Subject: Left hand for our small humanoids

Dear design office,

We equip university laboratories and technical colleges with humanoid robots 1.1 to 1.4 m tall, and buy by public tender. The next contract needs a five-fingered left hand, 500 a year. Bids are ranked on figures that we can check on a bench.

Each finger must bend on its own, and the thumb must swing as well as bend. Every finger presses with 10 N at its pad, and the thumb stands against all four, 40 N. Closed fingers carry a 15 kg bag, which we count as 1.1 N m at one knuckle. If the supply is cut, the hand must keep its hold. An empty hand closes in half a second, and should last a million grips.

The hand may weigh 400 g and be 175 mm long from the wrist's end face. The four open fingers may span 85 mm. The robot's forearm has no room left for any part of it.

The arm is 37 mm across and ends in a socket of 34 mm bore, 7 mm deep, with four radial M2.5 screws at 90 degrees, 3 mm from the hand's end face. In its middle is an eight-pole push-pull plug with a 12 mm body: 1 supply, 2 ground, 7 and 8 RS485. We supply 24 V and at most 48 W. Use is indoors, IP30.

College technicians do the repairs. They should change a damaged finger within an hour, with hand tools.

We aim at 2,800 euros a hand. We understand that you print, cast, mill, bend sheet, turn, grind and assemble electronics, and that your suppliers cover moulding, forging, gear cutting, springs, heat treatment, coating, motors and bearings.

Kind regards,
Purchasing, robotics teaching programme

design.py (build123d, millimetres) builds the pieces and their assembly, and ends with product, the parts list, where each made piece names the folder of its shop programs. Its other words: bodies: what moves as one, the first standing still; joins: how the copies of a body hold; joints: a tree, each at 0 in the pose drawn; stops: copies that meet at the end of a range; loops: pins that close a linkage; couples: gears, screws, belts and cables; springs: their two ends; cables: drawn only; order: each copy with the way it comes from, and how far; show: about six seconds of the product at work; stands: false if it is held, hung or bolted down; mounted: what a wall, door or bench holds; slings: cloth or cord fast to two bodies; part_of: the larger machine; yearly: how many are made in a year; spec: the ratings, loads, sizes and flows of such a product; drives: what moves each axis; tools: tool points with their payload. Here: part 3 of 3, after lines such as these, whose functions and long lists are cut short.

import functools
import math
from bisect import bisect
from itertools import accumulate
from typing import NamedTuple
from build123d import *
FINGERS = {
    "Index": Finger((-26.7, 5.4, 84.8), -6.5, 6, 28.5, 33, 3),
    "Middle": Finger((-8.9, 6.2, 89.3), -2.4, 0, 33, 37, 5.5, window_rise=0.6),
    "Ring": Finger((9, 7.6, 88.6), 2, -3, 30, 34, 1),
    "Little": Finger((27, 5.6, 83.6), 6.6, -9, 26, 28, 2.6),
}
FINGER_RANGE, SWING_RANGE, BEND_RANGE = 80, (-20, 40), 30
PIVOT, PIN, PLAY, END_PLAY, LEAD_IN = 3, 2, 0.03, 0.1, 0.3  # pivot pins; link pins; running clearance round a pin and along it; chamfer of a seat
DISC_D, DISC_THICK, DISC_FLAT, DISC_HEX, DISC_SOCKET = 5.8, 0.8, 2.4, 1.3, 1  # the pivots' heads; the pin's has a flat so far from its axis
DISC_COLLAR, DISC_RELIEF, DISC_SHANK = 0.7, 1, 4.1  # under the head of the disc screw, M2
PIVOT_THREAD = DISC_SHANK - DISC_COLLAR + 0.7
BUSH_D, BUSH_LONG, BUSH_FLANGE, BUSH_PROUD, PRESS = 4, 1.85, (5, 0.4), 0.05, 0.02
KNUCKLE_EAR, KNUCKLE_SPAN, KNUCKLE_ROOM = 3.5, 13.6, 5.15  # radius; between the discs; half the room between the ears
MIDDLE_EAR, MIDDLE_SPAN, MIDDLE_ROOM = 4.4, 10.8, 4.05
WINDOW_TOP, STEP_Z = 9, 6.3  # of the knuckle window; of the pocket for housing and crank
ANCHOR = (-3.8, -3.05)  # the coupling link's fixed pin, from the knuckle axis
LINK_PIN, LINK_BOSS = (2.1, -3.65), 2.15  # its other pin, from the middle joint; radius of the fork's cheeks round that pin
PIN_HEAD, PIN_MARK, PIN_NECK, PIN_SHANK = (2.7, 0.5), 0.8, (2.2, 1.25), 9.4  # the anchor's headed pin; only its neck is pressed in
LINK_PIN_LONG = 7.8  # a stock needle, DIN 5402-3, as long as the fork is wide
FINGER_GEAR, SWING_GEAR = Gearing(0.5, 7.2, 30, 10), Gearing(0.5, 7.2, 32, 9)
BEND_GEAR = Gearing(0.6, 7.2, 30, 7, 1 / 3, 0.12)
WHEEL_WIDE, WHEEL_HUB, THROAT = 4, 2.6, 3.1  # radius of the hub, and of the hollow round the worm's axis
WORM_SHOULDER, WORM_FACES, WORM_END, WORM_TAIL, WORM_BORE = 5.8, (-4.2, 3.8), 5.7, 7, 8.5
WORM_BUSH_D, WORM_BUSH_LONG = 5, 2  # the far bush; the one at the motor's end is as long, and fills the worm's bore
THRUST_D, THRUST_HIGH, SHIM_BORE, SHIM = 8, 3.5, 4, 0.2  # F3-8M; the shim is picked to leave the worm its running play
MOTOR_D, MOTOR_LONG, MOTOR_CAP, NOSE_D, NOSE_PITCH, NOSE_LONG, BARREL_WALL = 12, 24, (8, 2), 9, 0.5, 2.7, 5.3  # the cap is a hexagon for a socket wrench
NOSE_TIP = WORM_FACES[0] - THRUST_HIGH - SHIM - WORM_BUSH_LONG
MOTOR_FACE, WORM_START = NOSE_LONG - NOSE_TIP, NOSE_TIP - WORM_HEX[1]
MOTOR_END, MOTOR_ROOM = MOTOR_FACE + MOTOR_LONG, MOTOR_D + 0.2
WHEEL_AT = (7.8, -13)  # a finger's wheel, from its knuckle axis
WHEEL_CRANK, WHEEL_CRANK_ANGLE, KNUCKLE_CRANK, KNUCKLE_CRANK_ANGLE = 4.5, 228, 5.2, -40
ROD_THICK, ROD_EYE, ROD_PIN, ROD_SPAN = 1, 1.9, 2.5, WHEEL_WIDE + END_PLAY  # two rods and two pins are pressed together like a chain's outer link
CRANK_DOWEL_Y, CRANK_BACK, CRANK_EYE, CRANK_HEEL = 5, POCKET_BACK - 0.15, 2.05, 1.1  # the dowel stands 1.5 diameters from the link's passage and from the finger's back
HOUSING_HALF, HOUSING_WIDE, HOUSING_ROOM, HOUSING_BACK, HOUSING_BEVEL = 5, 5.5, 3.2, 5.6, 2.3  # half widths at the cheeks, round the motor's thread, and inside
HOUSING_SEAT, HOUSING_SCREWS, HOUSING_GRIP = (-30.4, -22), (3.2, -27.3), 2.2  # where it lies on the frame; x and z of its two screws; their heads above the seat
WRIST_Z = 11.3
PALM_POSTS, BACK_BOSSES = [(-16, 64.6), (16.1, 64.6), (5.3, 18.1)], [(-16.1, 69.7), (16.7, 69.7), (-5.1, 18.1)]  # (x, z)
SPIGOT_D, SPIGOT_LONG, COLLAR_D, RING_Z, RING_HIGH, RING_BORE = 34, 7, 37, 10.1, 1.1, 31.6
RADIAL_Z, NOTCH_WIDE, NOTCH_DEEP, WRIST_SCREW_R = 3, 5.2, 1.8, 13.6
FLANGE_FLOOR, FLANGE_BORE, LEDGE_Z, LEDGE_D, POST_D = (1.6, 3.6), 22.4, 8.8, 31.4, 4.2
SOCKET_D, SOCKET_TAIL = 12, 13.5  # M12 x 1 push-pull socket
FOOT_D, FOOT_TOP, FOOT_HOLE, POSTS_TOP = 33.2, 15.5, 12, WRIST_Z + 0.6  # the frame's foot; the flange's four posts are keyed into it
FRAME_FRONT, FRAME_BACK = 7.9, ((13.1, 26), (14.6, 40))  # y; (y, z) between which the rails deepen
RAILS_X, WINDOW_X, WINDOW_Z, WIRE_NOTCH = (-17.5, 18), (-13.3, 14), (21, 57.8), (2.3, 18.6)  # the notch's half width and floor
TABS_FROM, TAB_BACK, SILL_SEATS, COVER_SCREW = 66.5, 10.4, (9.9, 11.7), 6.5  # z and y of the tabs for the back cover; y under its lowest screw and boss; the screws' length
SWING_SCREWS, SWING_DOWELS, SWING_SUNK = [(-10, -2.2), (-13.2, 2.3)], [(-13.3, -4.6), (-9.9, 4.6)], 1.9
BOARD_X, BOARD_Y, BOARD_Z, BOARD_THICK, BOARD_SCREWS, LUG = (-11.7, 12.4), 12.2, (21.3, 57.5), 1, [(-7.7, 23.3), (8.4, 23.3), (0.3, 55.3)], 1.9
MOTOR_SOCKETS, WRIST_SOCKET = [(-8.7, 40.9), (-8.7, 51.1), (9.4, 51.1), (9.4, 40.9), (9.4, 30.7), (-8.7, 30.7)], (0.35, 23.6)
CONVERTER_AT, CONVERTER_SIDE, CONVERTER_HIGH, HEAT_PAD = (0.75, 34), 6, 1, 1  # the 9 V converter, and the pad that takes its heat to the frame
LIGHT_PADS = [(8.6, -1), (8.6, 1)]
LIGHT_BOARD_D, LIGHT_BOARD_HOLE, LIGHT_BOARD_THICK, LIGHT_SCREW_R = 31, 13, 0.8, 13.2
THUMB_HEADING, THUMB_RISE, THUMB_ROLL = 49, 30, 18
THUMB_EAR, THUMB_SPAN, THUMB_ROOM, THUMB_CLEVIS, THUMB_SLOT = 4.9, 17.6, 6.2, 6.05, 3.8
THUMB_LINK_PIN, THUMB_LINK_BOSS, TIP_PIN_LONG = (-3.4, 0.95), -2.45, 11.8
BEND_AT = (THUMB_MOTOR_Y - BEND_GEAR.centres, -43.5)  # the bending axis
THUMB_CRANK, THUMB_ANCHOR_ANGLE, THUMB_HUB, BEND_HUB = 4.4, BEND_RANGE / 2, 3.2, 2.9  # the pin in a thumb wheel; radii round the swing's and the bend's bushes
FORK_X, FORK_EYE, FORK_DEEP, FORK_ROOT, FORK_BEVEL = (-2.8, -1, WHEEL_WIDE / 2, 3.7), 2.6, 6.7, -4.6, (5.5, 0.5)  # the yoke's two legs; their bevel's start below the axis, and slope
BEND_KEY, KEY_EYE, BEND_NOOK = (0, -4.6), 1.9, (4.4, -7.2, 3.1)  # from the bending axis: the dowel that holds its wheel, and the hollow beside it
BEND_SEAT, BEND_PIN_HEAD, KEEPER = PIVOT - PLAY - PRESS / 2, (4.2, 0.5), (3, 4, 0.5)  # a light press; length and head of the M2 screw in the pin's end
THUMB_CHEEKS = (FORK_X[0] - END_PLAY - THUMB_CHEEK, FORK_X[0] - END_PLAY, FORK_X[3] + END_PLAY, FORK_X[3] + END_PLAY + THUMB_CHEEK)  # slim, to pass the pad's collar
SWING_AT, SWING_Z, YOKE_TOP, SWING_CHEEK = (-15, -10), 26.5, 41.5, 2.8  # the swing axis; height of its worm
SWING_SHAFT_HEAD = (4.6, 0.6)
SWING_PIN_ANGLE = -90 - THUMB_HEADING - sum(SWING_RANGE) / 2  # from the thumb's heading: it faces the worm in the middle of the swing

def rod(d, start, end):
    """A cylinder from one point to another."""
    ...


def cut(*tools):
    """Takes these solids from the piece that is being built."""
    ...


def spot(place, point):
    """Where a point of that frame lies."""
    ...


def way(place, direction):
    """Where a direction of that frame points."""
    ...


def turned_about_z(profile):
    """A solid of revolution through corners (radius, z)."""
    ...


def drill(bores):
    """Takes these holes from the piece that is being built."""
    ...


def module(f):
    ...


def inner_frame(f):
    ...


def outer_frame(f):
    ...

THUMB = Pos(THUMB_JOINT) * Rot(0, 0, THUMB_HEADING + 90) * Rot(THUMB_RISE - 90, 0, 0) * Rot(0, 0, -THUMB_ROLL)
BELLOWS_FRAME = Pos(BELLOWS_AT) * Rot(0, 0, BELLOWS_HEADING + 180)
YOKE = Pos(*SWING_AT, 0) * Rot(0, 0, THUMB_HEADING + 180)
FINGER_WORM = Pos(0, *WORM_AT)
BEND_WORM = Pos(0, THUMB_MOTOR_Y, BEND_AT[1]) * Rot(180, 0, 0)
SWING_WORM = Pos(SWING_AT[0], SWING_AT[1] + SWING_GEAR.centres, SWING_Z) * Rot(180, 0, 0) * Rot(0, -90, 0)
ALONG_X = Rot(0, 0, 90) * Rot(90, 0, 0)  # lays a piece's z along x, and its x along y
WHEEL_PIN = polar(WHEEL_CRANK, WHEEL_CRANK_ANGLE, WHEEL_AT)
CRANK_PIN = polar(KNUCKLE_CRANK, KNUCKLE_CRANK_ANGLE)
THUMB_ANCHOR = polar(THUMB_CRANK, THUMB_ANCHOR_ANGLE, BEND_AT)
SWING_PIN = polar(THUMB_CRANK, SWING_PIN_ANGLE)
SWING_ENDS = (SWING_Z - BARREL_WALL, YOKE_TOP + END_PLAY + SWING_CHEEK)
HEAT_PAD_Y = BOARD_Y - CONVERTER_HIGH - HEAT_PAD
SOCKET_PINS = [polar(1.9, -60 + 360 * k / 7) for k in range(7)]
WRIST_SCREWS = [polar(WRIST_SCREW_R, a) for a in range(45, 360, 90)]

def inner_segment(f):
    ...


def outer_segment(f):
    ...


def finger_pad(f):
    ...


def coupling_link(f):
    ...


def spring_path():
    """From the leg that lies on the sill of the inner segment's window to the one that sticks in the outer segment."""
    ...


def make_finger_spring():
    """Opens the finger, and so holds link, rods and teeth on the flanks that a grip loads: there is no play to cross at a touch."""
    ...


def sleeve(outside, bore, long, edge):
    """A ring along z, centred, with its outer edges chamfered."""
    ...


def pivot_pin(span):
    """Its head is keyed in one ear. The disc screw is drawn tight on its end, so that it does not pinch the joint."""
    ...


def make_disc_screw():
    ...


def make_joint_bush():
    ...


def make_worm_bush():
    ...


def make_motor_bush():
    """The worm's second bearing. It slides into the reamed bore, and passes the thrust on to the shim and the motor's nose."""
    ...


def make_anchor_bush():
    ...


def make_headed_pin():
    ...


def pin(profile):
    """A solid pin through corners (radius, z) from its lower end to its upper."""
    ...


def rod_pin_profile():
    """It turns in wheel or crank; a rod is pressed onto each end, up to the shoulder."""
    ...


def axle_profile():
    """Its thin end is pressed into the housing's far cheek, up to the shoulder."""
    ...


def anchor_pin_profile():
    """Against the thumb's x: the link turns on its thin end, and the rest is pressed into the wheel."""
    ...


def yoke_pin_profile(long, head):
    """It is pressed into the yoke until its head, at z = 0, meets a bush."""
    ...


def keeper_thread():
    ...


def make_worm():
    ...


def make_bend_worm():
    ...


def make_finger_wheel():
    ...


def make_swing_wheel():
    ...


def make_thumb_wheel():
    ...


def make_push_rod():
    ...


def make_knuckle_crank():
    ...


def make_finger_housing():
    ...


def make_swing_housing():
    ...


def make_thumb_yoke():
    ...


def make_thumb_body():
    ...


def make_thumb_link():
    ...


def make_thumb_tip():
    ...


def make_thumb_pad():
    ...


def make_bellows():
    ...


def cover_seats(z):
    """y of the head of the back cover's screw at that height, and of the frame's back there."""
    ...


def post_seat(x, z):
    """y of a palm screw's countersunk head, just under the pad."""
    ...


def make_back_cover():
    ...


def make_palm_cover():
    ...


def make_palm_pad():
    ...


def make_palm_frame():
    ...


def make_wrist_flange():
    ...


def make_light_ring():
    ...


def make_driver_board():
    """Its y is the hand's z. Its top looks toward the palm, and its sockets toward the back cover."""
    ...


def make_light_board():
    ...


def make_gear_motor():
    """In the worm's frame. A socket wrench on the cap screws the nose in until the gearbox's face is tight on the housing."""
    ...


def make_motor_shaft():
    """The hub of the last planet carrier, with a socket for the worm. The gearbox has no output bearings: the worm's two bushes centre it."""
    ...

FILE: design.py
def make_thrust_race():
    """The washer that turns with the worm, with the balls in their cage. Its back is z = 0."""
    with BuildPart() as part:
        add(turned_about_z([(1.5, 0), (1.5, -1), (1.7, -1), (1.7, 1 - THRUST_HIGH), (3.8, 1 - THRUST_HIGH), (3.8, -1), (3.9, -1), (3.9, 0)]))
    return part.part


def make_thrust_seat():
    with BuildPart() as part:
        add(Pos(0, 0, 0.5 - THRUST_HIGH) * sleeve(THRUST_D, 3.2, 1, 0.1))
    return part.part


def make_shim():
    with BuildPart() as part:
        with BuildSketch():
            Circle(THRUST_D / 2)
            Circle(SHIM_BORE / 2, mode=Mode.SUBTRACT)
        extrude(amount=SHIM)
    return part.part


def make_converter():
    with BuildPart() as part:
        with BuildSketch():
            Rectangle(CONVERTER_SIDE, CONVERTER_SIDE)
        extrude(amount=CONVERTER_HIGH)
    return part.part


def make_heat_pad():
    with BuildPart() as part:
        with BuildSketch():
            RectangleRounded(CONVERTER_SIDE, CONVERTER_SIDE, 0.5)
        extrude(amount=HEAT_PAD + 0.2)  # it is squeezed by so much
    return part.part


def make_dowel(long):
    """ISO 8734, hardened, from z = 0."""
    with BuildPart() as part:
        add(Pos(0, 0, long / 2) * sleeve(PIN, 0, long, 0.2))
    return part.part


def make_needle(long):
    """DIN 5402-3, hardened and ground, with flat ends, centred."""
    with BuildPart() as part:
        add(sleeve(PIN, 0, long, 0.2))
    return part.part


def make_screw(d, long, head, high, countersunk=False):
    with BuildPart() as part:
        shank = [(0, -long), (0.38 * d, -long), (d / 2, 0.12 * d - long)]
        add(turned_about_z(shank + ([(d / 2, -high), (head / 2, 0), (0, 0)] if countersunk else [(d / 2, 0), (head / 2, 0), (head / 2, 0.4 * high), (0.3 * head, high), (0, high)])))
        with BuildSketch(Plane.XY.offset(0 if countersunk else high)):
            RegularPolygon(0.31 * d, 6, major_radius=False)
        extrude(amount=-0.6 * high, mode=Mode.SUBTRACT)
    return part.part


def make_keeper_screw():
    long, head, high = KEEPER
    with BuildPart() as part:
        add(turned_about_z([(0, -long), (0.76, -long), (1, 0.24 - long), (1, 0), (head / 2, 0), (head / 2, high - 0.1), (head / 2 - 0.1, high), (0, high)]))
        with BuildSketch(Plane.XY.offset(high)):
            RegularPolygon(DISC_HEX / 2, 6, major_radius=False)
        extrude(amount=-DISC_SOCKET, mode=Mode.SUBTRACT)
    return part.part


def make_socket():
    """Its flange seats on z = 0; the plug comes from -z."""
    with BuildPart() as part:
        add(turned_about_z([(4.55, -1.5), (6.7, -1.5), (7, -1.2), (7, 0), (SOCKET_D / 2, 0), (SOCKET_D / 2, 7.5), (4.6, 7.5), (4.6, 11.5), (0, 11.5), (0, 1), (3, 1), (3, 7), (4.55, 7)]))
        for x, y in [(0, 0), *SOCKET_PINS]:
            cut(rod(0.7, (x, y, 0), (x, y, 5)))
            add(rod(0.9, (x, y, 11), (x, y, SOCKET_TAIL)))
    return part.part


def make_socket_nut():
    with BuildPart() as part:
        with BuildSketch():
            RegularPolygon(7, 6, major_radius=False)
            Circle(SOCKET_D / 2, mode=Mode.SUBTRACT)
        extrude(amount=2.5)
    return part.part


# ---------------------------------------------------------------- the pieces that differ from finger to finger

INDEX, MIDDLE, RING, LITTLE = FINGERS.values()
SWING_SPAN = SWING_ENDS[1] - SWING_ENDS[0] + 2 * BUSH_PROUD + END_PLAY
BEND_SPAN = THUMB_CHEEKS[3] - THUMB_CHEEKS[0] + 2 * (BUSH_FLANGE[1] + END_PLAY)


def make_index_inner_segment():
    return inner_segment(INDEX)


def make_index_outer_segment():
    return outer_segment(INDEX)


def make_index_pad():
    return finger_pad(INDEX)


def make_index_link():
    return coupling_link(INDEX)


def make_middle_inner_segment():
    return inner_segment(MIDDLE)


def make_middle_outer_segment():
    return outer_segment(MIDDLE)


def make_middle_pad():
    return finger_pad(MIDDLE)


def make_middle_link():
    return coupling_link(MIDDLE)


def make_ring_inner_segment():
    return inner_segment(RING)


def make_ring_outer_segment():
    return outer_segment(RING)


def make_ring_pad():
    return finger_pad(RING)


def make_ring_link():
    return coupling_link(RING)


def make_little_inner_segment():
    return inner_segment(LITTLE)


def make_little_outer_segment():
    return outer_segment(LITTLE)


def make_little_pad():
    return finger_pad(LITTLE)


def make_little_link():
    return coupling_link(LITTLE)


def make_knuckle_pin():
    return pivot_pin(KNUCKLE_SPAN)


def make_middle_pin():
    return pivot_pin(MIDDLE_SPAN)


def make_thumb_pin():
    return pivot_pin(THUMB_SPAN)


def make_swing_shaft():
    return pin(yoke_pin_profile(SWING_SPAN, SWING_SHAFT_HEAD))


def make_bend_pin():
    """Its head and the keeper screw in its end shut it in."""
    with BuildPart() as part:
        add(pin(yoke_pin_profile(BEND_SPAN, BEND_PIN_HEAD)))
        drill([keeper_thread()])
    return part.part


def make_wheel_axle():
    return pin(axle_profile())


def make_rod_pin():
    return pin(rod_pin_profile())


def make_anchor_pin():
    return pin(anchor_pin_profile())


# ---------------------------------------------------------------- places
# The six drives in turn: four fingers, the thumb's swing, the thumb's bend.

HAND = list(FINGERS.values())
WORMS = [*(module(f) * FINGER_WORM for f in HAND), SWING_WORM, THUMB * BEND_WORM]
GEARS = [FINGER_GEAR] * 4 + [SWING_GEAR, BEND_GEAR]
WHEEL_ANGLES = [WHEEL_CRANK_ANGLE] * 4 + [90 - THUMB_HEADING - SWING_PIN_ANGLE, THUMB_ANCHOR_ANGLE + 180]  # of each wheel's pin, in its worm's frame
WHEELS = [w * Pos(0, g.centres, 0) * ALONG_X * Rot(0, 0, a) for w, g, a in zip(WORMS, GEARS, WHEEL_ANGLES)]
WORMS_TURNED = [w * Rot(0, 0, (a - 180) * g.teeth + 180 * (g.kept - 1)) for w, g, a in zip(WORMS, GEARS, WHEEL_ANGLES)]
FLAT_DOWN = ALONG_X * Rot(0, 0, 180)
PIVOTS = [*((inner_frame(f) * ALONG_X, KNUCKLE_SPAN) for f in HAND), *((outer_frame(f) * FLAT_DOWN, MIDDLE_SPAN) for f in HAND), (THUMB * FLAT_DOWN, THUMB_SPAN)]
ROD_ANGLE = math.degrees(math.atan2(CRANK_PIN[1] - WHEEL_PIN[1], CRANK_PIN[0] - WHEEL_PIN[0]))
AGAINST_X = Rot(0, -90, 0)
SUNK_SEATS = [*(module(f) * turn * Pos(0, 0, HOUSING_HALF) for f in HAND for turn in (ALONG_X, AGAINST_X)), Pos(*SWING_AT, SWING_ENDS[1]), Pos(*SWING_AT, SWING_ENDS[0]) * Rot(180, 0, 0)]
CHEEK_SEATS = [THUMB * Pos(THUMB_CHEEKS[3], *BEND_AT) * ALONG_X, THUMB * Pos(THUMB_CHEEKS[0], *BEND_AT) * AGAINST_X]
BUSHES = [*(seat * Pos(0, 0, BUSH_PROUD) for seat in SUNK_SEATS), *(seat * Pos(0, 0, BUSH_FLANGE[1]) for seat in CHEEK_SEATS)]
FACING_BACK, FACING_PALM, FACING_DOWN = Rot(-90, 0, 0), Rot(90, 0, 0), Rot(180, 0, 0)


def pin_at(frame, point, x):
    """The place of a pin along x of that frame, with its origin at x."""
    return frame * Pos(x, *point) * ALONG_X


if __name__ == "__main__":
    housing, crank, push_rod, fine_worm, motor, shaft = make_finger_housing(), make_knuckle_crank(), make_push_rod(), make_worm(), make_gear_motor(), make_motor_shaft()
    finger_wheel, worm_bush, motor_bush, thrust_race, thrust_seat, shim = make_finger_wheel(), make_worm_bush(), make_motor_bush(), make_thrust_race(), make_thrust_seat(), make_shim()
    knuckle_pin, middle_pin, disc, bush, spring = make_knuckle_pin(), make_middle_pin(), make_disc_screw(), make_joint_bush(), make_finger_spring()
    anchor_bush, headed_pin, axle, rod_pin, link_pin = make_anchor_bush(), make_headed_pin(), make_wheel_axle(), make_rod_pin(), make_needle(LINK_PIN_LONG)
    dowel_6, dowel_8 = make_dowel(6), make_dowel(8)
    housing_screw, palm_screw, heel_screw = (make_screw(2, long, 4.48, 1.24, countersunk=True) for long in (5, 18, 30))
    wrist_screw, swing_screw, board_screw, cover_screw = make_screw(2.5, 14, 4.7, 1.3), make_screw(2.5, 6, 4.7, 1.3), make_screw(1.6, 3, 3.2, 1.3), make_screw(2.2, COVER_SCREW, 4, 1.6)
    assembly = Compound(children=[
        Location() * make_wrist_flange(),  # Wrist flange-1
        Pos(0, 0, RING_Z) * make_light_ring(),  # Light ring-1
        Location() * make_palm_frame(),  # Palm frame-1
        Location() * make_back_cover(),  # Back cover-1
        Location() * make_palm_cover(),  # Palm cover-1
        Location() * make_palm_pad(),  # Palm pad-1
        BELLOWS_FRAME * make_bellows(),  # Bellows-1
        Pos(0, BOARD_Y + BOARD_THICK, 0) * FACING_PALM * make_driver_board(),  # Driver board-1
        Pos(CONVERTER_AT[0], BOARD_Y, CONVERTER_AT[1]) * FACING_PALM * make_converter(),  # Converter-1
        Pos(CONVERTER_AT[0], HEAT_PAD_Y, CONVERTER_AT[1]) * FACING_BACK * make_heat_pad(),  # Thermal pad-1
        Pos(0, 0, LEDGE_Z) * make_light_board(),  # Light board-1
        Pos(0, 0, FLANGE_FLOOR[0]) * make_socket(),  # Socket-1
        Pos(0, 0, FLANGE_FLOOR[1]) * make_socket_nut(),  # Socket nut-1
        inner_frame(INDEX) * make_index_inner_segment(),  # Index inner segment-1
        outer_frame(INDEX) * make_index_outer_segment(),  # Index outer segment-1
        outer_frame(INDEX) * make_index_pad(),  # Index pad-1
        inner_frame(INDEX) * make_index_link(),  # Index link-1
        inner_frame(MIDDLE) * make_middle_inner_segment(),  # Middle inner segment-1
        outer_frame(MIDDLE) * make_middle_outer_segment(),  # Middle outer segment-1
        outer_frame(MIDDLE) * make_middle_pad(),  # Middle pad-1
        inner_frame(MIDDLE) * make_middle_link(),  # Middle link-1
        inner_frame(RING) * make_ring_inner_segment(),  # Ring inner segment-1
        outer_frame(RING) * make_ring_outer_segment(),  # Ring outer segment-1
        outer_frame(RING) * make_ring_pad(),  # Ring pad-1
        inner_frame(RING) * make_ring_link(),  # Ring link-1
        inner_frame(LITTLE) * make_little_inner_segment(),  # Little inner segment-1
        outer_frame(LITTLE) * make_little_outer_segment(),  # Little outer segment-1
        outer_frame(LITTLE) * make_little_pad(),  # Little pad-1
        inner_frame(LITTLE) * make_little_link(),  # Little link-1
        *[module(f) * housing for f in HAND],  # Finger housing
        *[inner_frame(f) * crank for f in HAND],  # Knuckle crank
        *[pin_at(module(f), WHEEL_PIN, side * ROD_SPAN / 2 - (side < 0) * ROD_THICK) * Rot(0, 0, ROD_ANGLE) * push_rod for f in HAND for side in (1, -1)],  # Push rod
        *[pin_at(module(f), point, 0) * rod_pin for f in HAND for point in (WHEEL_PIN, CRANK_PIN)],  # Rod pin
        *[pin_at(module(f), WHEEL_AT, 0) * axle for f in HAND],  # Wheel axle
        *[pin_at(module(f), ANCHOR, 0) * anchor_bush for f in HAND],  # Anchor bush
        *[pin_at(module(f), ANCHOR, HOUSING_HALF - PIN_HEAD[1]) * headed_pin for f in HAND],  # Headed pin
        *[outer_frame(f) * spring for f in HAND],  # Finger spring
        Location() * make_swing_housing(),  # Swing housing-1
        THUMB * make_thumb_yoke(),  # Thumb yoke-1
        THUMB * make_thumb_body(),  # Thumb body-1
        THUMB * make_thumb_link(),  # Thumb link-1
        THUMB * make_thumb_tip(),  # Thumb tip-1
        THUMB * make_thumb_pad(),  # Thumb pad-1
        *[place * motor for place in WORMS],  # Gear motor
        *[place * shaft for place in WORMS_TURNED],  # Motor shaft
        *[place * fine_worm for place in WORMS_TURNED[:5]],  # Worm
        WORMS_TURNED[5] * make_bend_worm(),  # Bend worm-1
        *[place * Pos(0, 0, WORM_FACES[1] + PLAY + WORM_BUSH_LONG / 2) * worm_bush for place in WORMS],  # Worm bush
        *[place * Pos(0, 0, WORM_FACES[0]) * thrust_race for place in WORMS],  # Thrust race
        *[place * Pos(0, 0, WORM_FACES[0]) * thrust_seat for place in WORMS],  # Thrust seat
        *[place * Pos(0, 0, NOSE_TIP + SHIM + WORM_BUSH_LONG / 2) * motor_bush for place in WORMS],  # Motor bush
        *[place * Pos(0, 0, NOSE_TIP) * shim for place in WORMS],  # Shim
        *[place * finger_wheel for place in WHEELS[:4]],  # Finger wheel
        WHEELS[4] * make_swing_wheel(),  # Swing wheel-1
        WHEELS[5] * make_thumb_wheel(),  # Thumb wheel-1
        *[place * bush for place in BUSHES],  # Joint bush
        *[place * knuckle_pin for place, _ in PIVOTS[:4]],  # Knuckle pin
        *[place * middle_pin for place, _ in PIVOTS[4:8]],  # Middle pin
        PIVOTS[8][0] * make_thumb_pin(),  # Thumb pin-1
        BUSHES[9] * Pos(0, 0, END_PLAY) * make_swing_shaft(),  # Swing shaft-1
        BUSHES[10] * Pos(0, 0, END_PLAY) * make_bend_pin(),  # Bend pin-1
        BUSHES[11] * Pos(0, 0, END_PLAY) * make_keeper_screw(),  # Keeper screw-1
        *[place * FACING_DOWN * Pos(0, 0, span / 2) * disc for place, span in PIVOTS],  # Disc screw
        *[inner_frame(f) * Pos(0, CRANK_DOWEL_Y, STEP_Z - 3.05) * dowel_6 for f in HAND],  # Short dowel
        *[Pos(x, y, FOOT_TOP - 2.5) * dowel_6 for x, y in SWING_DOWELS],  # Short dowel
        pin_at(THUMB * Pos(0, *BEND_AT), BEND_KEY, FORK_X[0] + 0.25) * dowel_6,  # Short dowel-7
        *[pin_at(outer_frame(f), LINK_PIN, 0) * link_pin for f in HAND],  # Link pin
        YOKE * Pos(*SWING_PIN, SWING_Z - WHEEL_WIDE / 2 + 0.4) * dowel_8,  # Long dowel-1
        THUMB * Pos(0, *THUMB_ANCHOR) * AGAINST_X * make_anchor_pin(),  # Anchor pin-1
        pin_at(THUMB, THUMB_LINK_PIN, 0) * make_needle(TIP_PIN_LONG),  # Tip pin-1
        *[module(f) * Pos(side * HOUSING_SCREWS[0], HOUSING_BACK + HOUSING_GRIP, HOUSING_SCREWS[1]) * FACING_BACK * housing_screw for f in HAND for side in (1, -1)],  # Housing screw
        *[Pos(x, y, NOTCH_DEEP) * FACING_DOWN * wrist_screw for x, y in WRIST_SCREWS],  # Wrist screw
        *[Pos(x, y, WRIST_Z + SWING_SUNK) * FACING_DOWN * swing_screw for x, y in SWING_SCREWS],  # Swing screw
        *[Pos(x, BOARD_Y + BOARD_THICK, z) * FACING_BACK * board_screw for x, z in BOARD_SCREWS],  # Board screw
        *[Pos(0, side * LIGHT_SCREW_R, LEDGE_Z + LIGHT_BOARD_THICK) * board_screw for side in (1, -1)],  # Board screw
        *[Pos(x, cover_seats(z)[0], z) * FACING_PALM * cover_screw for x, z in BACK_BOSSES],  # Cover screw
        *[Pos(x, post_seat(x, z), z) * FACING_PALM * palm_screw for x, z in PALM_POSTS[:2]],  # Palm screw
        *[Pos(x, post_seat(x, z), z) * FACING_PALM * heel_screw for x, z in PALM_POSTS[2:]],  # Heel screw
    ])

# ---------------------------------------------------------------- the product

NAMES = list(FINGERS)
DRIVES = [*(f"{n.lower()} knuckle" for n in NAMES), "thumb swing", "thumb bend"]
WORM_BODIES = [*(f"{n.lower()} worm" for n in NAMES), "swing worm", "bend worm"]
WORM_COPIES = [*(f"Worm-{k + 1}" for k in range(5)), "Bend worm-1"]
WHITE, RUBBER, BRONZE, STEEL = "#f2f2f2 paint", "#454545 rubber", "#d9a47a bronze", "stainless steel"
MOTOR = "brushless coreless gear motor 12 x 24, 9 V, 0.6 A, 3.6 ohm, 45000 rpm, 36:1 planetary gearbox with a floating socket output, SPI angle encoder"
BEARING = "thrust ball bearing F3-8M 3 x 8 x 3.5"
SOCKET = "push-pull panel socket M12 x 1, 8 pins, 60 V, 5 A"


def made(name, material, finish):
    return {name: {"folder": name.lower().replace(" ", "_"), "material": material, "finish": finish}}


def thread(male, d, pitch, start, end):
    return [{"male": male, "d": d, "pitch": pitch, "from": [0, 0, start], "to": [0, 0, end]}]


def nth(name, k, each=1):
    """The copies of a piece that belong to the k-th drive or pivot, counted from 0."""
    return [f"{name}-{each * k + i + 1}" for i in range(each)]


def worm_set(k):
    return [WORM_COPIES[k], *nth("Motor shaft", k), *nth("Thrust race", k)]


def hinge(name, on, moves, frame, point, **more):
    return {"name": name, "type": "hinge", "on": on, "moves": moves, "at": spot(frame, (0, *point)), "axis": way(frame, (1, 0, 0)), **more}


def pinned(first, second, frame, point):
    return {"between": [first, second], "at": spot(frame, (0, *point)), "axis": way(frame, (1, 0, 0))}


def put(copies, frame=Location(), side=(0, 0, 1), travel=20):
    return {"put": [copies] if isinstance(copies, str) else copies, "from": way(frame, side), "travel": travel}


def group(name, first, *steps):
    return {"group": name, "steps": [{"put": [first]}, *steps]}


PLUG_Y = BOARD_Y + BOARD_THICK + 0.9  # where the wires enter the plugs
PLUS_X, MINUS_X, BACK, FRONT, UP, DOWN = (1, 0, 0), (-1, 0, 0), (0, 1, 0), (0, -1, 0), (0, 0, 1), (0, 0, -1)


def worm_steps(k, travel=25):
    """Far bush, worm, thrust bearing, near bush and shim go into the barrel in turn; the motor closes it."""
    after = ([f"{name}-{k + 1}" for name in names] for names in (["Thrust race", "Thrust seat"], ["Motor bush"], ["Shim"], ["Gear motor", "Motor shaft"]))
    return [put(copies, WORMS[k], DOWN, travel) for copies in (nth("Worm bush", k), WORM_COPIES[k], *after)]


def pivot_steps(pin, k):
    place, span = PIVOTS[k]
    return [put(pin, place, UP, span + 4), put(f"Disc screw-{k + 1}", place, DOWN, 6)]


def finger_steps(k):
    n, f = NAMES[k], HAND[k]
    m, inner, low = module(f), inner_frame(f), n.lower()
    rods, pins, bushes = nth("Push rod", k, 2), nth("Rod pin", k, 2), nth("Joint bush", k, 2)
    tip = group(f"{low} tip", f"{n} outer segment-1", put(f"{n} pad-1", inner, FRONT), put(f"Finger spring-{k + 1}", inner, DOWN), put(f"{n} link-1", inner, DOWN, 10), put(f"Link pin-{k + 1}", inner, PLUS_X, 12))
    finger = group(f"{low} finger", f"{n} inner segment-1", tip, {"put": [f"@{low} tip"], "path": [way(inner, v) for v in ((0, 3.55, 14.5), (0, 0.75, 1.8), (0, 0, 35))]}, *pivot_steps(f"Middle pin-{k + 1}", k + 4))
    chain = group(f"{low} chain", rods[1], put(pins, m, PLUS_X, 4), put(f"Finger wheel-{k + 1}", m, PLUS_X, 8), put(f"Knuckle crank-{k + 1}", m, PLUS_X, 8), put(rods[0], m, PLUS_X, 4),
                  put(f"Short dowel-{k + 1}", inner, UP, 6))
    return [group(f"{low} module", f"Finger housing-{k + 1}", put(bushes[0], m, PLUS_X, 4), put(bushes[1], m, MINUS_X, 4), *worm_steps(k), chain, put(f"@{low} chain", m, BACK, 20),
                  put(f"Wheel axle-{k + 1}", m, PLUS_X, 12), finger, put(f"@{low} finger", inner, UP, 25), put(f"Anchor bush-{k + 1}", m, FRONT, 10), put(f"Headed pin-{k + 1}", m, PLUS_X, 14),
                  *pivot_steps(f"Knuckle pin-{k + 1}", k)),
            put(f"@{low} module", m, UP, 130), put(nth("Housing screw", k, 2), m, BACK, 8)]


THUMB_STEPS = group(
    "thumb drive", "Swing housing-1", put("Joint bush-9", travel=5), put("Joint bush-10", side=DOWN, travel=5), put(["Short dowel-5", "Short dowel-6"], side=DOWN, travel=6), *worm_steps(4),
    group("thumb", "Thumb body-1", put("Joint bush-11", THUMB, PLUS_X, 5), put("Joint bush-12", THUMB, MINUS_X, 5), *worm_steps(5, 60),
          group("thumb tip", "Thumb tip-1", put("Thumb pad-1", THUMB, FRONT), put("Thumb link-1", THUMB, DOWN, 10), put("Tip pin-1", THUMB, PLUS_X, 16)),
          {"put": ["@thumb tip"], "path": [way(THUMB, v) for v in ((0, 0, 8), (0, 1.52, 20), (0, 0, 24))]}, *pivot_steps("Thumb pin-1", 8),
          put("Thumb wheel-1", THUMB, FRONT), put("Anchor pin-1", THUMB, MINUS_X, 14),
          group("yoke", "Thumb yoke-1", put("Long dowel-1", side=DOWN, travel=8), put("Swing wheel-1", side=DOWN, travel=8)), put("@yoke", THUMB, DOWN, 20),
          put("Bend pin-1", THUMB, PLUS_X, 18), put("Short dowel-7", THUMB, PLUS_X, 12), put("Keeper screw-1", THUMB, MINUS_X, 6)),
    put("@thumb", side=FRONT, travel=25), put("Swing shaft-1", side=DOWN, travel=28))


def lead(d, colour, *points):
    """A cable through (point, direction) on the palm, or (point, direction, body)."""
    return {"d": d, "finish": f"{colour} rubber", "through": [[(*body, "palm")[0], list(p), list(Vector(v).normalized())] for p, v, *body in points]}


def motor_lead(k, *points):
    """Eight flat cores from the k-th motor's tail, between rail and board, and round the board's edge to their socket."""
    tail, (x, z) = (spot(WORMS[k], (0, 0, -MOTOR_END)), way(WORMS[k], DOWN), "thumb" if k == 5 else "palm"), MOTOR_SOCKETS[k]
    side = math.copysign(1, x)
    return lead(0.6, "black", tail, *points, ((x + 4 * side, BOARD_Y - 0.2, z), BACK), ((x + 1.9 * side, PLUG_Y, z), (-side, 0, 0)), ((x, PLUG_Y, z), (-side, 0, 0)))


def in_thumb(point, direction):
    return spot(THUMB, point), way(THUMB, direction), "thumb"


def to_plug(k):
    """Through the notch in the frame's sill, and up to the k-th contact of the wrist's plug."""
    (x, z), aside = WRIST_SOCKET, k - 2.5
    height = WIRE_NOTCH[1] + 1 + 0.5 * (k in (0, 2, 5))
    return [((0.65 * aside, FRAME_FRONT - 0.4, height - 0.2), (0, 1, 0.2)), ((0.65 * aside, BOARD_Y - 0.5, height), BACK), ((x + 1.2 * aside, PLUG_Y, z), UP)]


def wrist_wire(k, d, colour, *points):
    """From a pin of the wrist socket. Round its ring follow ground (pin 2), supply (1), RS485+ (7) and RS485- (8), so ground crosses under the supply."""
    x, y = SOCKET_PINS[(3, 4, 2, 1)[k]]
    return lead(d, colour, ((x, y, FLANGE_FLOOR[0] + SOCKET_TAIL), (0, 0.4, 1)), *points, *to_plug(k))


def light_wire(k, colour):
    x, y = LIGHT_PADS[k]
    return lead(0.5, colour, ((x, y, LEDGE_Z + LIGHT_BOARD_THICK), (-1, 0, 0.3)), ((5.25, y + 0.4, WRIST_Z + 1.4), (-0.2, 0.2, 1)), ((2.2, 3.6 + y / 2, FOOT_TOP + 0.8), (-0.4, 0.8, 0.8)), *to_plug(k + 4))


def pad_point(f):
    """Where a finger presses on what it holds."""
    return spot(outer_frame(f), (0, -4 - f.curl, f.outer - 8))


THUMB_POINT = spot(THUMB, (0, -7, 15))


def grip(knuckles, swing, bend):
    return dict(zip(DRIVES, (*knuckles, swing, bend)))

# Rails: 12 to 48 V, 2 A from the arm, through the wrist socket, a fuse, a polarity diode and a surge clamp; 9 V, 8 A from an 80 V step-down converter
# for the six three-phase bridges (limited to 1.35 A each) and the light ring; 3.3 V, 0.5 A from a second converter for controller, RS485 transceiver
# Each motor's lead carries its three phases (0.6 A lasting) and its encoder's 3.3 V, ground, clock, data and select. The worms hold the load, so there
# are no brakes; the host stops the hand by cutting its supply.
CABLES = [
    motor_lead(0, ((-17.6, 3.2, 32.9), (1, 0.4, 0)), ((-13, 6.6, 36.4), (0.3, 0.6, 1))),
    motor_lead(1, ((-9.2, 5, 36.7), (-1, 0.8, 0)), ((-12, 7.4, 41), UP), ((-12.4, 8.6, 47.6), (0, 0.3, 1))),
    motor_lead(2, ((10, 5.8, 36), (1, 0.6, 0)), ((13, 8.2, 41), UP), ((13.2, 9, 48), (0, 0.3, 1))),
    motor_lead(3, ((20, 4.6, 32.4), (-0.4, 1, 0)), ((16.4, 6.7, 33.4), (-1, 0.2, 0.5)), ((13.3, 8.6, 37.8), (-0.1, 0.6, 1))),
    motor_lead(4, ((24, 4, 27.4), (0, 1, 0.4)), ((20.6, 6.7, 30.2), (-1, 0.1, 0.3)), ((15.6, 6.7, 30.7), MINUS_X), ((13.4, 8.9, 30.7), BACK)),
    motor_lead(5, in_thumb((-1, -0.4, -5.2), (-0.4, -1, 0)), in_thumb((-1.6, -5.1, -9.4), DOWN), in_thumb((-1.6, -5.2, -22), DOWN), in_thumb((-1.9, -13.4, -38), (0, -0.7, -1)),
               ((*SWING_AT, SWING_ENDS[1] + 2.6), (0.3, 1, 0)), ((-14.2, -0.6, 43), (0, 0.4, -1)), ((-12.4, 3.4, 34.6), (0.1, 1, -0.8)), ((-12.5, 8.4, 31.9), (0, 1, -0.5))),
    wrist_wire(0, 0.8, "red"), wrist_wire(1, 0.8, "black", ((-1.4, 4.6, 17), (0.1, 1, 0.5))), wrist_wire(2, 0.6, "yellow"), wrist_wire(3, 0.6, "green"),
    light_wire(0, "red"), light_wire(1, "black"),
]

product = {
    "name": "Dexterous robot hand, left",
    "yearly": 500,
    "part_of": "humanoid robot",
    "stands": False,
    "mounted": ["Wrist flange-1"],
    "pieces": {
        **made("Wrist flange", "aluminium 6061-T6", "#ececec paint"), **made("Light ring", "PC", "#58b9ff plastic"),
        **made("Palm frame", "aluminium 7075-T6", "aluminium"), **made("Back cover", "PC-ABS", "#f2f2f2 plastic"), **made("Palm cover", "PC-ABS", "#f2f2f2 plastic"),
        **made("Palm pad", "rubber CR", RUBBER), **made("Bellows", "rubber CR", RUBBER), **made("Driver board", "FR4", "green plastic"), **made("Light board", "FR4", "white plastic"),
        **{name: entry for n in NAMES for name, entry in {
            **made(f"{n} inner segment", "aluminium 7075-T6", WHITE), **made(f"{n} outer segment", "PA6-GF30", "#f2f2f2 plastic"),
            **made(f"{n} pad", "silicone", RUBBER), **made(f"{n} link", "aluminium 7075-T6", "aluminium")}.items()},
        **made("Finger housing", "aluminium 7075-T6", "aluminium"), **made("Knuckle crank", "phosphor bronze", BRONZE), **made("Push rod", "stainless spring steel 301", STEEL),
        **made("Anchor bush", "phosphor bronze", BRONZE), **made("Finger spring", "stainless spring steel 301", STEEL),
        **made("Swing housing", "aluminium 7075-T6", "aluminium"), **made("Thumb body", "aluminium 7075-T6", WHITE),
        **made("Thumb yoke", "alloy steel 42CrMo4", "blackened steel"),  # cut from bar that is sold quenched and tempered, 30 HRC
        **made("Thumb link", "phosphor bronze", BRONZE), **made("Thumb tip", "PA6-GF30", "#f2f2f2 plastic"), **made("Thumb pad", "silicone", RUBBER),
        **made("Worm", "case-hardening steel 16MnCr5", "steel"), **made("Bend worm", "case-hardening steel 16MnCr5", "steel"),
        **{name: made(name, "phosphor bronze", BRONZE)[name] for name in ("Finger wheel", "Swing wheel", "Thumb wheel", "Joint bush", "Worm bush", "Motor bush")},
        **{name: made(name, "stainless steel 420", STEEL)[name] for name in ("Headed pin", "Wheel axle", "Rod pin", "Anchor pin", "Swing shaft")},
        "Bend pin": {**made("Bend pin", "stainless steel 420", STEEL)["Bend pin"], "threads": thread(False, 2, 0.4, -BEND_SPAN, keeper_thread().tap_depth - BEND_SPAN)},
        "Keeper screw": {"bought": "ultra-low head screw M2 x 3, head 4 x 0.5", "material": "stainless steel", "finish": STEEL, "grams": 0.1, "threads": thread(True, 2, 0.4, 0, -KEEPER[0])},
        **{name: {**made(name, "stainless steel 420", STEEL)[name], "threads": thread(False, 2, 0.4, DISC_COLLAR - span / 2, DISC_COLLAR + PIVOT_THREAD - span / 2)}
           for name, span in (("Knuckle pin", KNUCKLE_SPAN), ("Middle pin", MIDDLE_SPAN), ("Thumb pin", THUMB_SPAN))},
        "Disc screw": {**made("Disc screw", "stainless steel 420", STEEL)["Disc screw"], "threads": thread(True, 2, 0.4, -DISC_COLLAR - DISC_RELIEF, -DISC_SHANK)},
        "Gear motor": {"bought": MOTOR, "material": "steel", "finish": "steel", "grams": 18, "threads": thread(True, NOSE_D, NOSE_PITCH, -MOTOR_FACE, NOSE_TIP)},
        "Motor shaft": {"bought": MOTOR, "material": "steel", "finish": "steel", "grams": 0.5},
        "Thrust race": {"bought": BEARING, "material": "bearing steel 100Cr6", "finish": "steel", "grams": 0.5},
        "Thrust seat": {"bought": BEARING, "material": "bearing steel 100Cr6", "finish": "steel", "grams": 0.3},
        "Shim": {"bought": "shim ring DIN 988 4 x 8 x 0.2", "material": "steel", "finish": "steel", "grams": 0.06},
        "Converter": {"bought": "step-down converter chip LM70880, 80 V, 8 A, VQFN 6 x 6", "material": "epoxy", "finish": "black plastic", "grams": 0.1},
        "Thermal pad": {"bought": "thermal gap pad 6 x 6 x 1.2, 6 W/m K", "material": "silicone", "finish": "grey rubber", "grams": 0.13},
        "Socket": {"bought": SOCKET, "material": "brass, nickel plated", "finish": "nickel", "grams": 6, "threads": thread(True, SOCKET_D, 1, 0, 7.5)},
        "Socket nut": {"bought": SOCKET, "material": "brass, nickel plated", "finish": "nickel", "grams": 1.2, "threads": thread(False, SOCKET_D, 1, 0, 2.5)},
        **{name: {"bought": f"hardened dowel pin ISO 8734 2 m6 x {long}", "material": "bearing steel 100Cr6", "finish": "steel", "grams": round(0.024 * long, 2)}
           for name, long in (("Short dowel", 6), ("Long dowel", 8))},
        **{name: {"bought": f"needle roller DIN 5402-3 2 x {long}, flat ends", "material": "bearing steel 100Cr6", "finish": "steel", "grams": round(0.024 * long, 2)}
           for name, long in (("Link pin", LINK_PIN_LONG), ("Tip pin", TIP_PIN_LONG))},
        "Housing screw": {"bought": "ISO10642 M2x5"}, "Palm screw": {"bought": "ISO10642 M2x18"}, "Heel screw": {"bought": "ISO10642 M2x30"},
        "Wrist screw": {"bought": "ISO7380 M2.5x14"}, "Swing screw": {"bought": "ISO7380 M2.5x6"}, "Board screw": {"bought": "ISO7045 M1.6x3"},
        "Cover screw": {"bought": "TAPPING 2.2x6.5"},
    },
    "bodies": {
        "palm": ["Wrist flange-1"],
        **{f"{n.lower()} {body}": copies for k, n in enumerate(NAMES) for body, copies in {
            "inner": [f"{n} inner segment-1", *(f"{name}-{k + 1}" for name in ("Knuckle crank", "Short dowel", "Knuckle pin", "Middle pin", "Disc screw", "Finger spring")), *nth("Disc screw", k + 4)],
            "outer": [f"{n} outer segment-1", f"{n} pad-1", *nth("Link pin", k)],
            "link": [f"{n} link-1"], "wheel": nth("Finger wheel", k), "rods": [*nth("Push rod", k, 2), *nth("Rod pin", k, 2)]}.items()},
        "yoke": ["Thumb yoke-1", "Swing wheel-1", "Thumb wheel-1", "Long dowel-1", "Short dowel-7", "Anchor pin-1", "Bend pin-1", "Keeper screw-1", "Swing shaft-1"],
        "thumb": ["Thumb body-1", "Bellows-1", "Gear motor-6", "Worm bush-6", "Motor bush-6", "Thrust seat-6", "Shim-6", "Joint bush-11", "Joint bush-12", "Thumb pin-1", "Disc screw-9"],
        "thumb tip": ["Thumb tip-1", "Thumb pad-1", "Tip pin-1"],
        "thumb link": ["Thumb link-1"],
        **{body: worm_set(k) for k, body in enumerate(WORM_BODIES)},
    },
    # Every screw that goes into metal carries a nylon patch, which is dry and leaves the PC-ABS covers unharmed. The motors' noses are locked with a drop of epoxy.
    # Worms, thrust bearings and all pins get grease. The palm pad lies on a peelable adhesive, so that the screws under it can be reached.
    # The pins that are pressed into plastic are also shut in by their joint's ears.
    "joins": [
        ["Light ring-1", "Wrist flange-1", "glue"], ["Palm pad-1", "Palm cover-1", "glue"], ["Bellows-1", "Thumb body-1", "glue"], ["Bellows-1", "Palm pad-1", "glue"],
        ["Converter-1", "Driver board-1", "solder"], ["Thermal pad-1", "Palm frame-1", "glue"],
        ["Thumb pad-1", "Thumb tip-1", "overmould"], *([f"{n} pad-1", f"{n} outer segment-1", "overmould"] for n in NAMES),
        *([a, b, "press"] for k, n in enumerate(NAMES) for a, b in (
            *((c, f"Finger housing-{k + 1}") for c in (*nth("Joint bush", k, 2), *nth("Worm bush", k), *nth("Headed pin", k), *nth("Wheel axle", k))), (f"Link pin-{k + 1}", f"{n} outer segment-1"),
            (f"Short dowel-{k + 1}", f"Knuckle crank-{k + 1}"), *((pin_, rod_) for pin_ in nth("Rod pin", k, 2) for rod_ in nth("Push rod", k, 2)))),
        *([copy, seat, "press"] for seat, copies in {
            "Swing housing-1": ["Joint bush-9", "Joint bush-10", "Worm bush-5", "Short dowel-5", "Short dowel-6"], "Thumb body-1": ["Joint bush-11", "Joint bush-12", "Worm bush-6"],
            "Thumb yoke-1": ["Long dowel-1", "Swing shaft-1", "Bend pin-1"], "Swing wheel-1": ["Long dowel-1"], "Thumb wheel-1": ["Anchor pin-1", "Short dowel-7", "Bend pin-1"],
            "Thumb tip-1": ["Tip pin-1"]}.items() for copy in copies),
    ],
    "joints": [
        *(joint for n, f in ((n.lower(), f) for n, f in FINGERS.items()) for joint in (
            hinge(f"{n} knuckle", "palm", f"{n} inner", module(f), (0, 0), range=[0, FINGER_RANGE]), hinge(f"{n} middle", f"{n} inner", f"{n} outer", outer_frame(f), (0, 0)),
            hinge(f"{n} anchor", "palm", f"{n} link", module(f), ANCHOR), hinge(f"{n} wheel", "palm", f"{n} wheel", module(f), WHEEL_AT),
            hinge(f"{n} rods", f"{n} wheel", f"{n} rods", module(f), WHEEL_PIN))),
        {"name": "thumb swing", "type": "hinge", "on": "palm", "moves": "yoke", "at": (*SWING_AT, sum(SWING_ENDS) / 2), "axis": UP, "range": list(SWING_RANGE)},
        hinge("thumb bend", "yoke", "thumb", THUMB, BEND_AT, range=[0, BEND_RANGE]), hinge("thumb tip", "thumb", "thumb tip", THUMB, (0, 0)),
        hinge("thumb anchor", "yoke", "thumb link", THUMB, THUMB_ANCHOR),
        *({"name": body, "type": "hinge", "on": "thumb" if body == "bend worm" else "palm", "moves": body, "at": spot(w, (0, 0, 0)), "axis": way(w, UP)} for body, w in zip(WORM_BODIES, WORMS)),
    ],
    # After a power cut every axis opens at low current to its metal stop, so that nothing in the hand can give a false zero.
    "stops": [*({"joint": DRIVES[k], "at": 0, "between": [f"Knuckle crank-{k + 1}", f"Finger housing-{k + 1}"]} for k in range(4)),
              {"joint": "thumb swing", "at": SWING_RANGE[0], "between": ["Thumb yoke-1", "Swing housing-1"]}, {"joint": "thumb bend", "at": 0, "between": ["Thumb yoke-1", "Thumb body-1"]}],
    "loops": [
        *(loop for n, f in ((n.lower(), f) for n, f in FINGERS.items()) for loop in (pinned(f"{n} link", f"{n} outer", outer_frame(f), LINK_PIN), pinned(f"{n} rods", f"{n} inner", module(f), CRANK_PIN))),
        pinned("thumb link", "thumb tip", THUMB, THUMB_LINK_PIN),
    ],
    "couples": [
        *({"follows": WORM_BODIES[k], "drive": f"{n.lower()} wheel", "ratio": FINGER_GEAR.teeth, "between": [f"Worm-{k + 1}", f"Finger wheel-{k + 1}"]} for k, n in enumerate(NAMES)),
        {"follows": "swing worm", "drive": "thumb swing", "ratio": -SWING_GEAR.teeth, "between": ["Worm-5", "Swing wheel-1"]},
        {"follows": "bend worm", "drive": "thumb bend", "ratio": -BEND_GEAR.teeth, "between": ["Bend worm-1", "Thumb wheel-1"]},
    ],
    "springs": [{"copy": f"Finger spring-{k + 1}", "from": [f"{n.lower()} inner", spot(outer_frame(f), spring_path() @ 0)], "to": [f"{n.lower()} outer", spot(outer_frame(f), spring_path() @ 1)]}
                for k, (n, f) in enumerate(FINGERS.items())],
    "slings": [["Bellows-1", "palm", "thumb"]],  # its wall is longer than its span in every pose, so it only folds
    # 1.91 mN m/A: 1.15 mN m lasting and 2.6 mN m at the drivers' limit; 36:1 at 80%, 30:1 or 32:1 at 43% with the worm's bearings (46% on the bend's steeper worm),
    # and 1.15:1 or more in the fingers' cranks at 93%.
    # A grip is closed at the limit, and then held by the worms with the motors off.
    "drives": [{"joint": joint, "by": [f"Gear motor-{k + 1}", f"Motor shaft-{k + 1}"], "rated": 0.46, "peak": 1.02, "speed": 200, "brake": False} for k, joint in enumerate(DRIVES)],
    "tools": [*({"on": f"{n} pad-1", "at": pad_point(f), "payload_kg": 1} for n, f in FINGERS.items()),
              {"on": "Thumb pad-1", "at": THUMB_POINT, "payload_kg": 1}],
    "cables": CABLES,
    "order": [
        {"put": ["Palm frame-1"]},
        THUMB_STEPS, {"put": ["@thumb drive"], "path": [[0, 0, 3], [0, -45, 0]]}, put(nth("Swing screw", 0, 2), side=DOWN, travel=10),
        *(step for k in range(4) for step in finger_steps(k)),
        group("flange", "Wrist flange-1", put("Socket-1", side=DOWN), put("Socket nut-1"), put("Light board-1"), put(["Board screw-4", "Board screw-5"], travel=6), put("Light ring-1")),
        put("@flange", side=DOWN), put(nth("Wrist screw", 0, 4), side=DOWN, travel=17),
        put("Thermal pad-1", side=BACK), group("driver", "Driver board-1", put("Converter-1", side=FRONT, travel=6)),
        put("@driver", side=BACK), put(nth("Board screw", 0, 3), side=BACK, travel=6),  # all seven plugs now lie open, on the board's back
        put("Back cover-1", side=BACK), put(nth("Cover screw", 0, 3), side=FRONT, travel=30),
        put("Palm cover-1", side=FRONT, travel=80), put([*nth("Palm screw", 0, 2), "Heel screw-1"], side=FRONT, travel=35),
        {"put": ["Palm pad-1"], "path": [[0, -9, 0], way(THUMB, (0, 0, 100))]}, put("Bellows-1", THUMB, UP, 90),
    ],
    "show": [
        {"move": grip([FINGER_RANGE] * 4, 0, 0), "seconds": 0.9}, {"move": grip([0] * 4, SWING_RANGE[0], 0), "seconds": 0.7},
        {"move": grip([48, 0, 0, 0], 32, 16), "seconds": 1}, {"move": grip([0] * 4, SWING_RANGE[1], 0), "seconds": 0.7},
        {"move": grip([36, 38, 55, 65], SWING_RANGE[1], 22), "seconds": 1}, {"move": grip([0, 0, FINGER_RANGE, FINGER_RANGE], SWING_RANGE[1], BEND_RANGE), "seconds": 0.9},
        {"move": grip([0] * 4, 0, 0), "seconds": 0.9},
    ],
    # 10 N on each finger, all four of them against the thumb, and one knuckle's share of the 15 kg hook load.
    "spec": {"grams": 359, "volts": 24, "watts": 48, "ip": 30,
             "loads": [*({"on": f"{n} pad-1", "newtons": 10, "way": way(outer_frame(f), BACK), "at": pad_point(f)} for n, f in FINGERS.items()),
                       {"on": "Thumb pad-1", "newtons": 40, "way": way(THUMB, BACK), "at": THUMB_POINT}, {"joint": "middle knuckle", "newton_metres": 1.1}]},
}
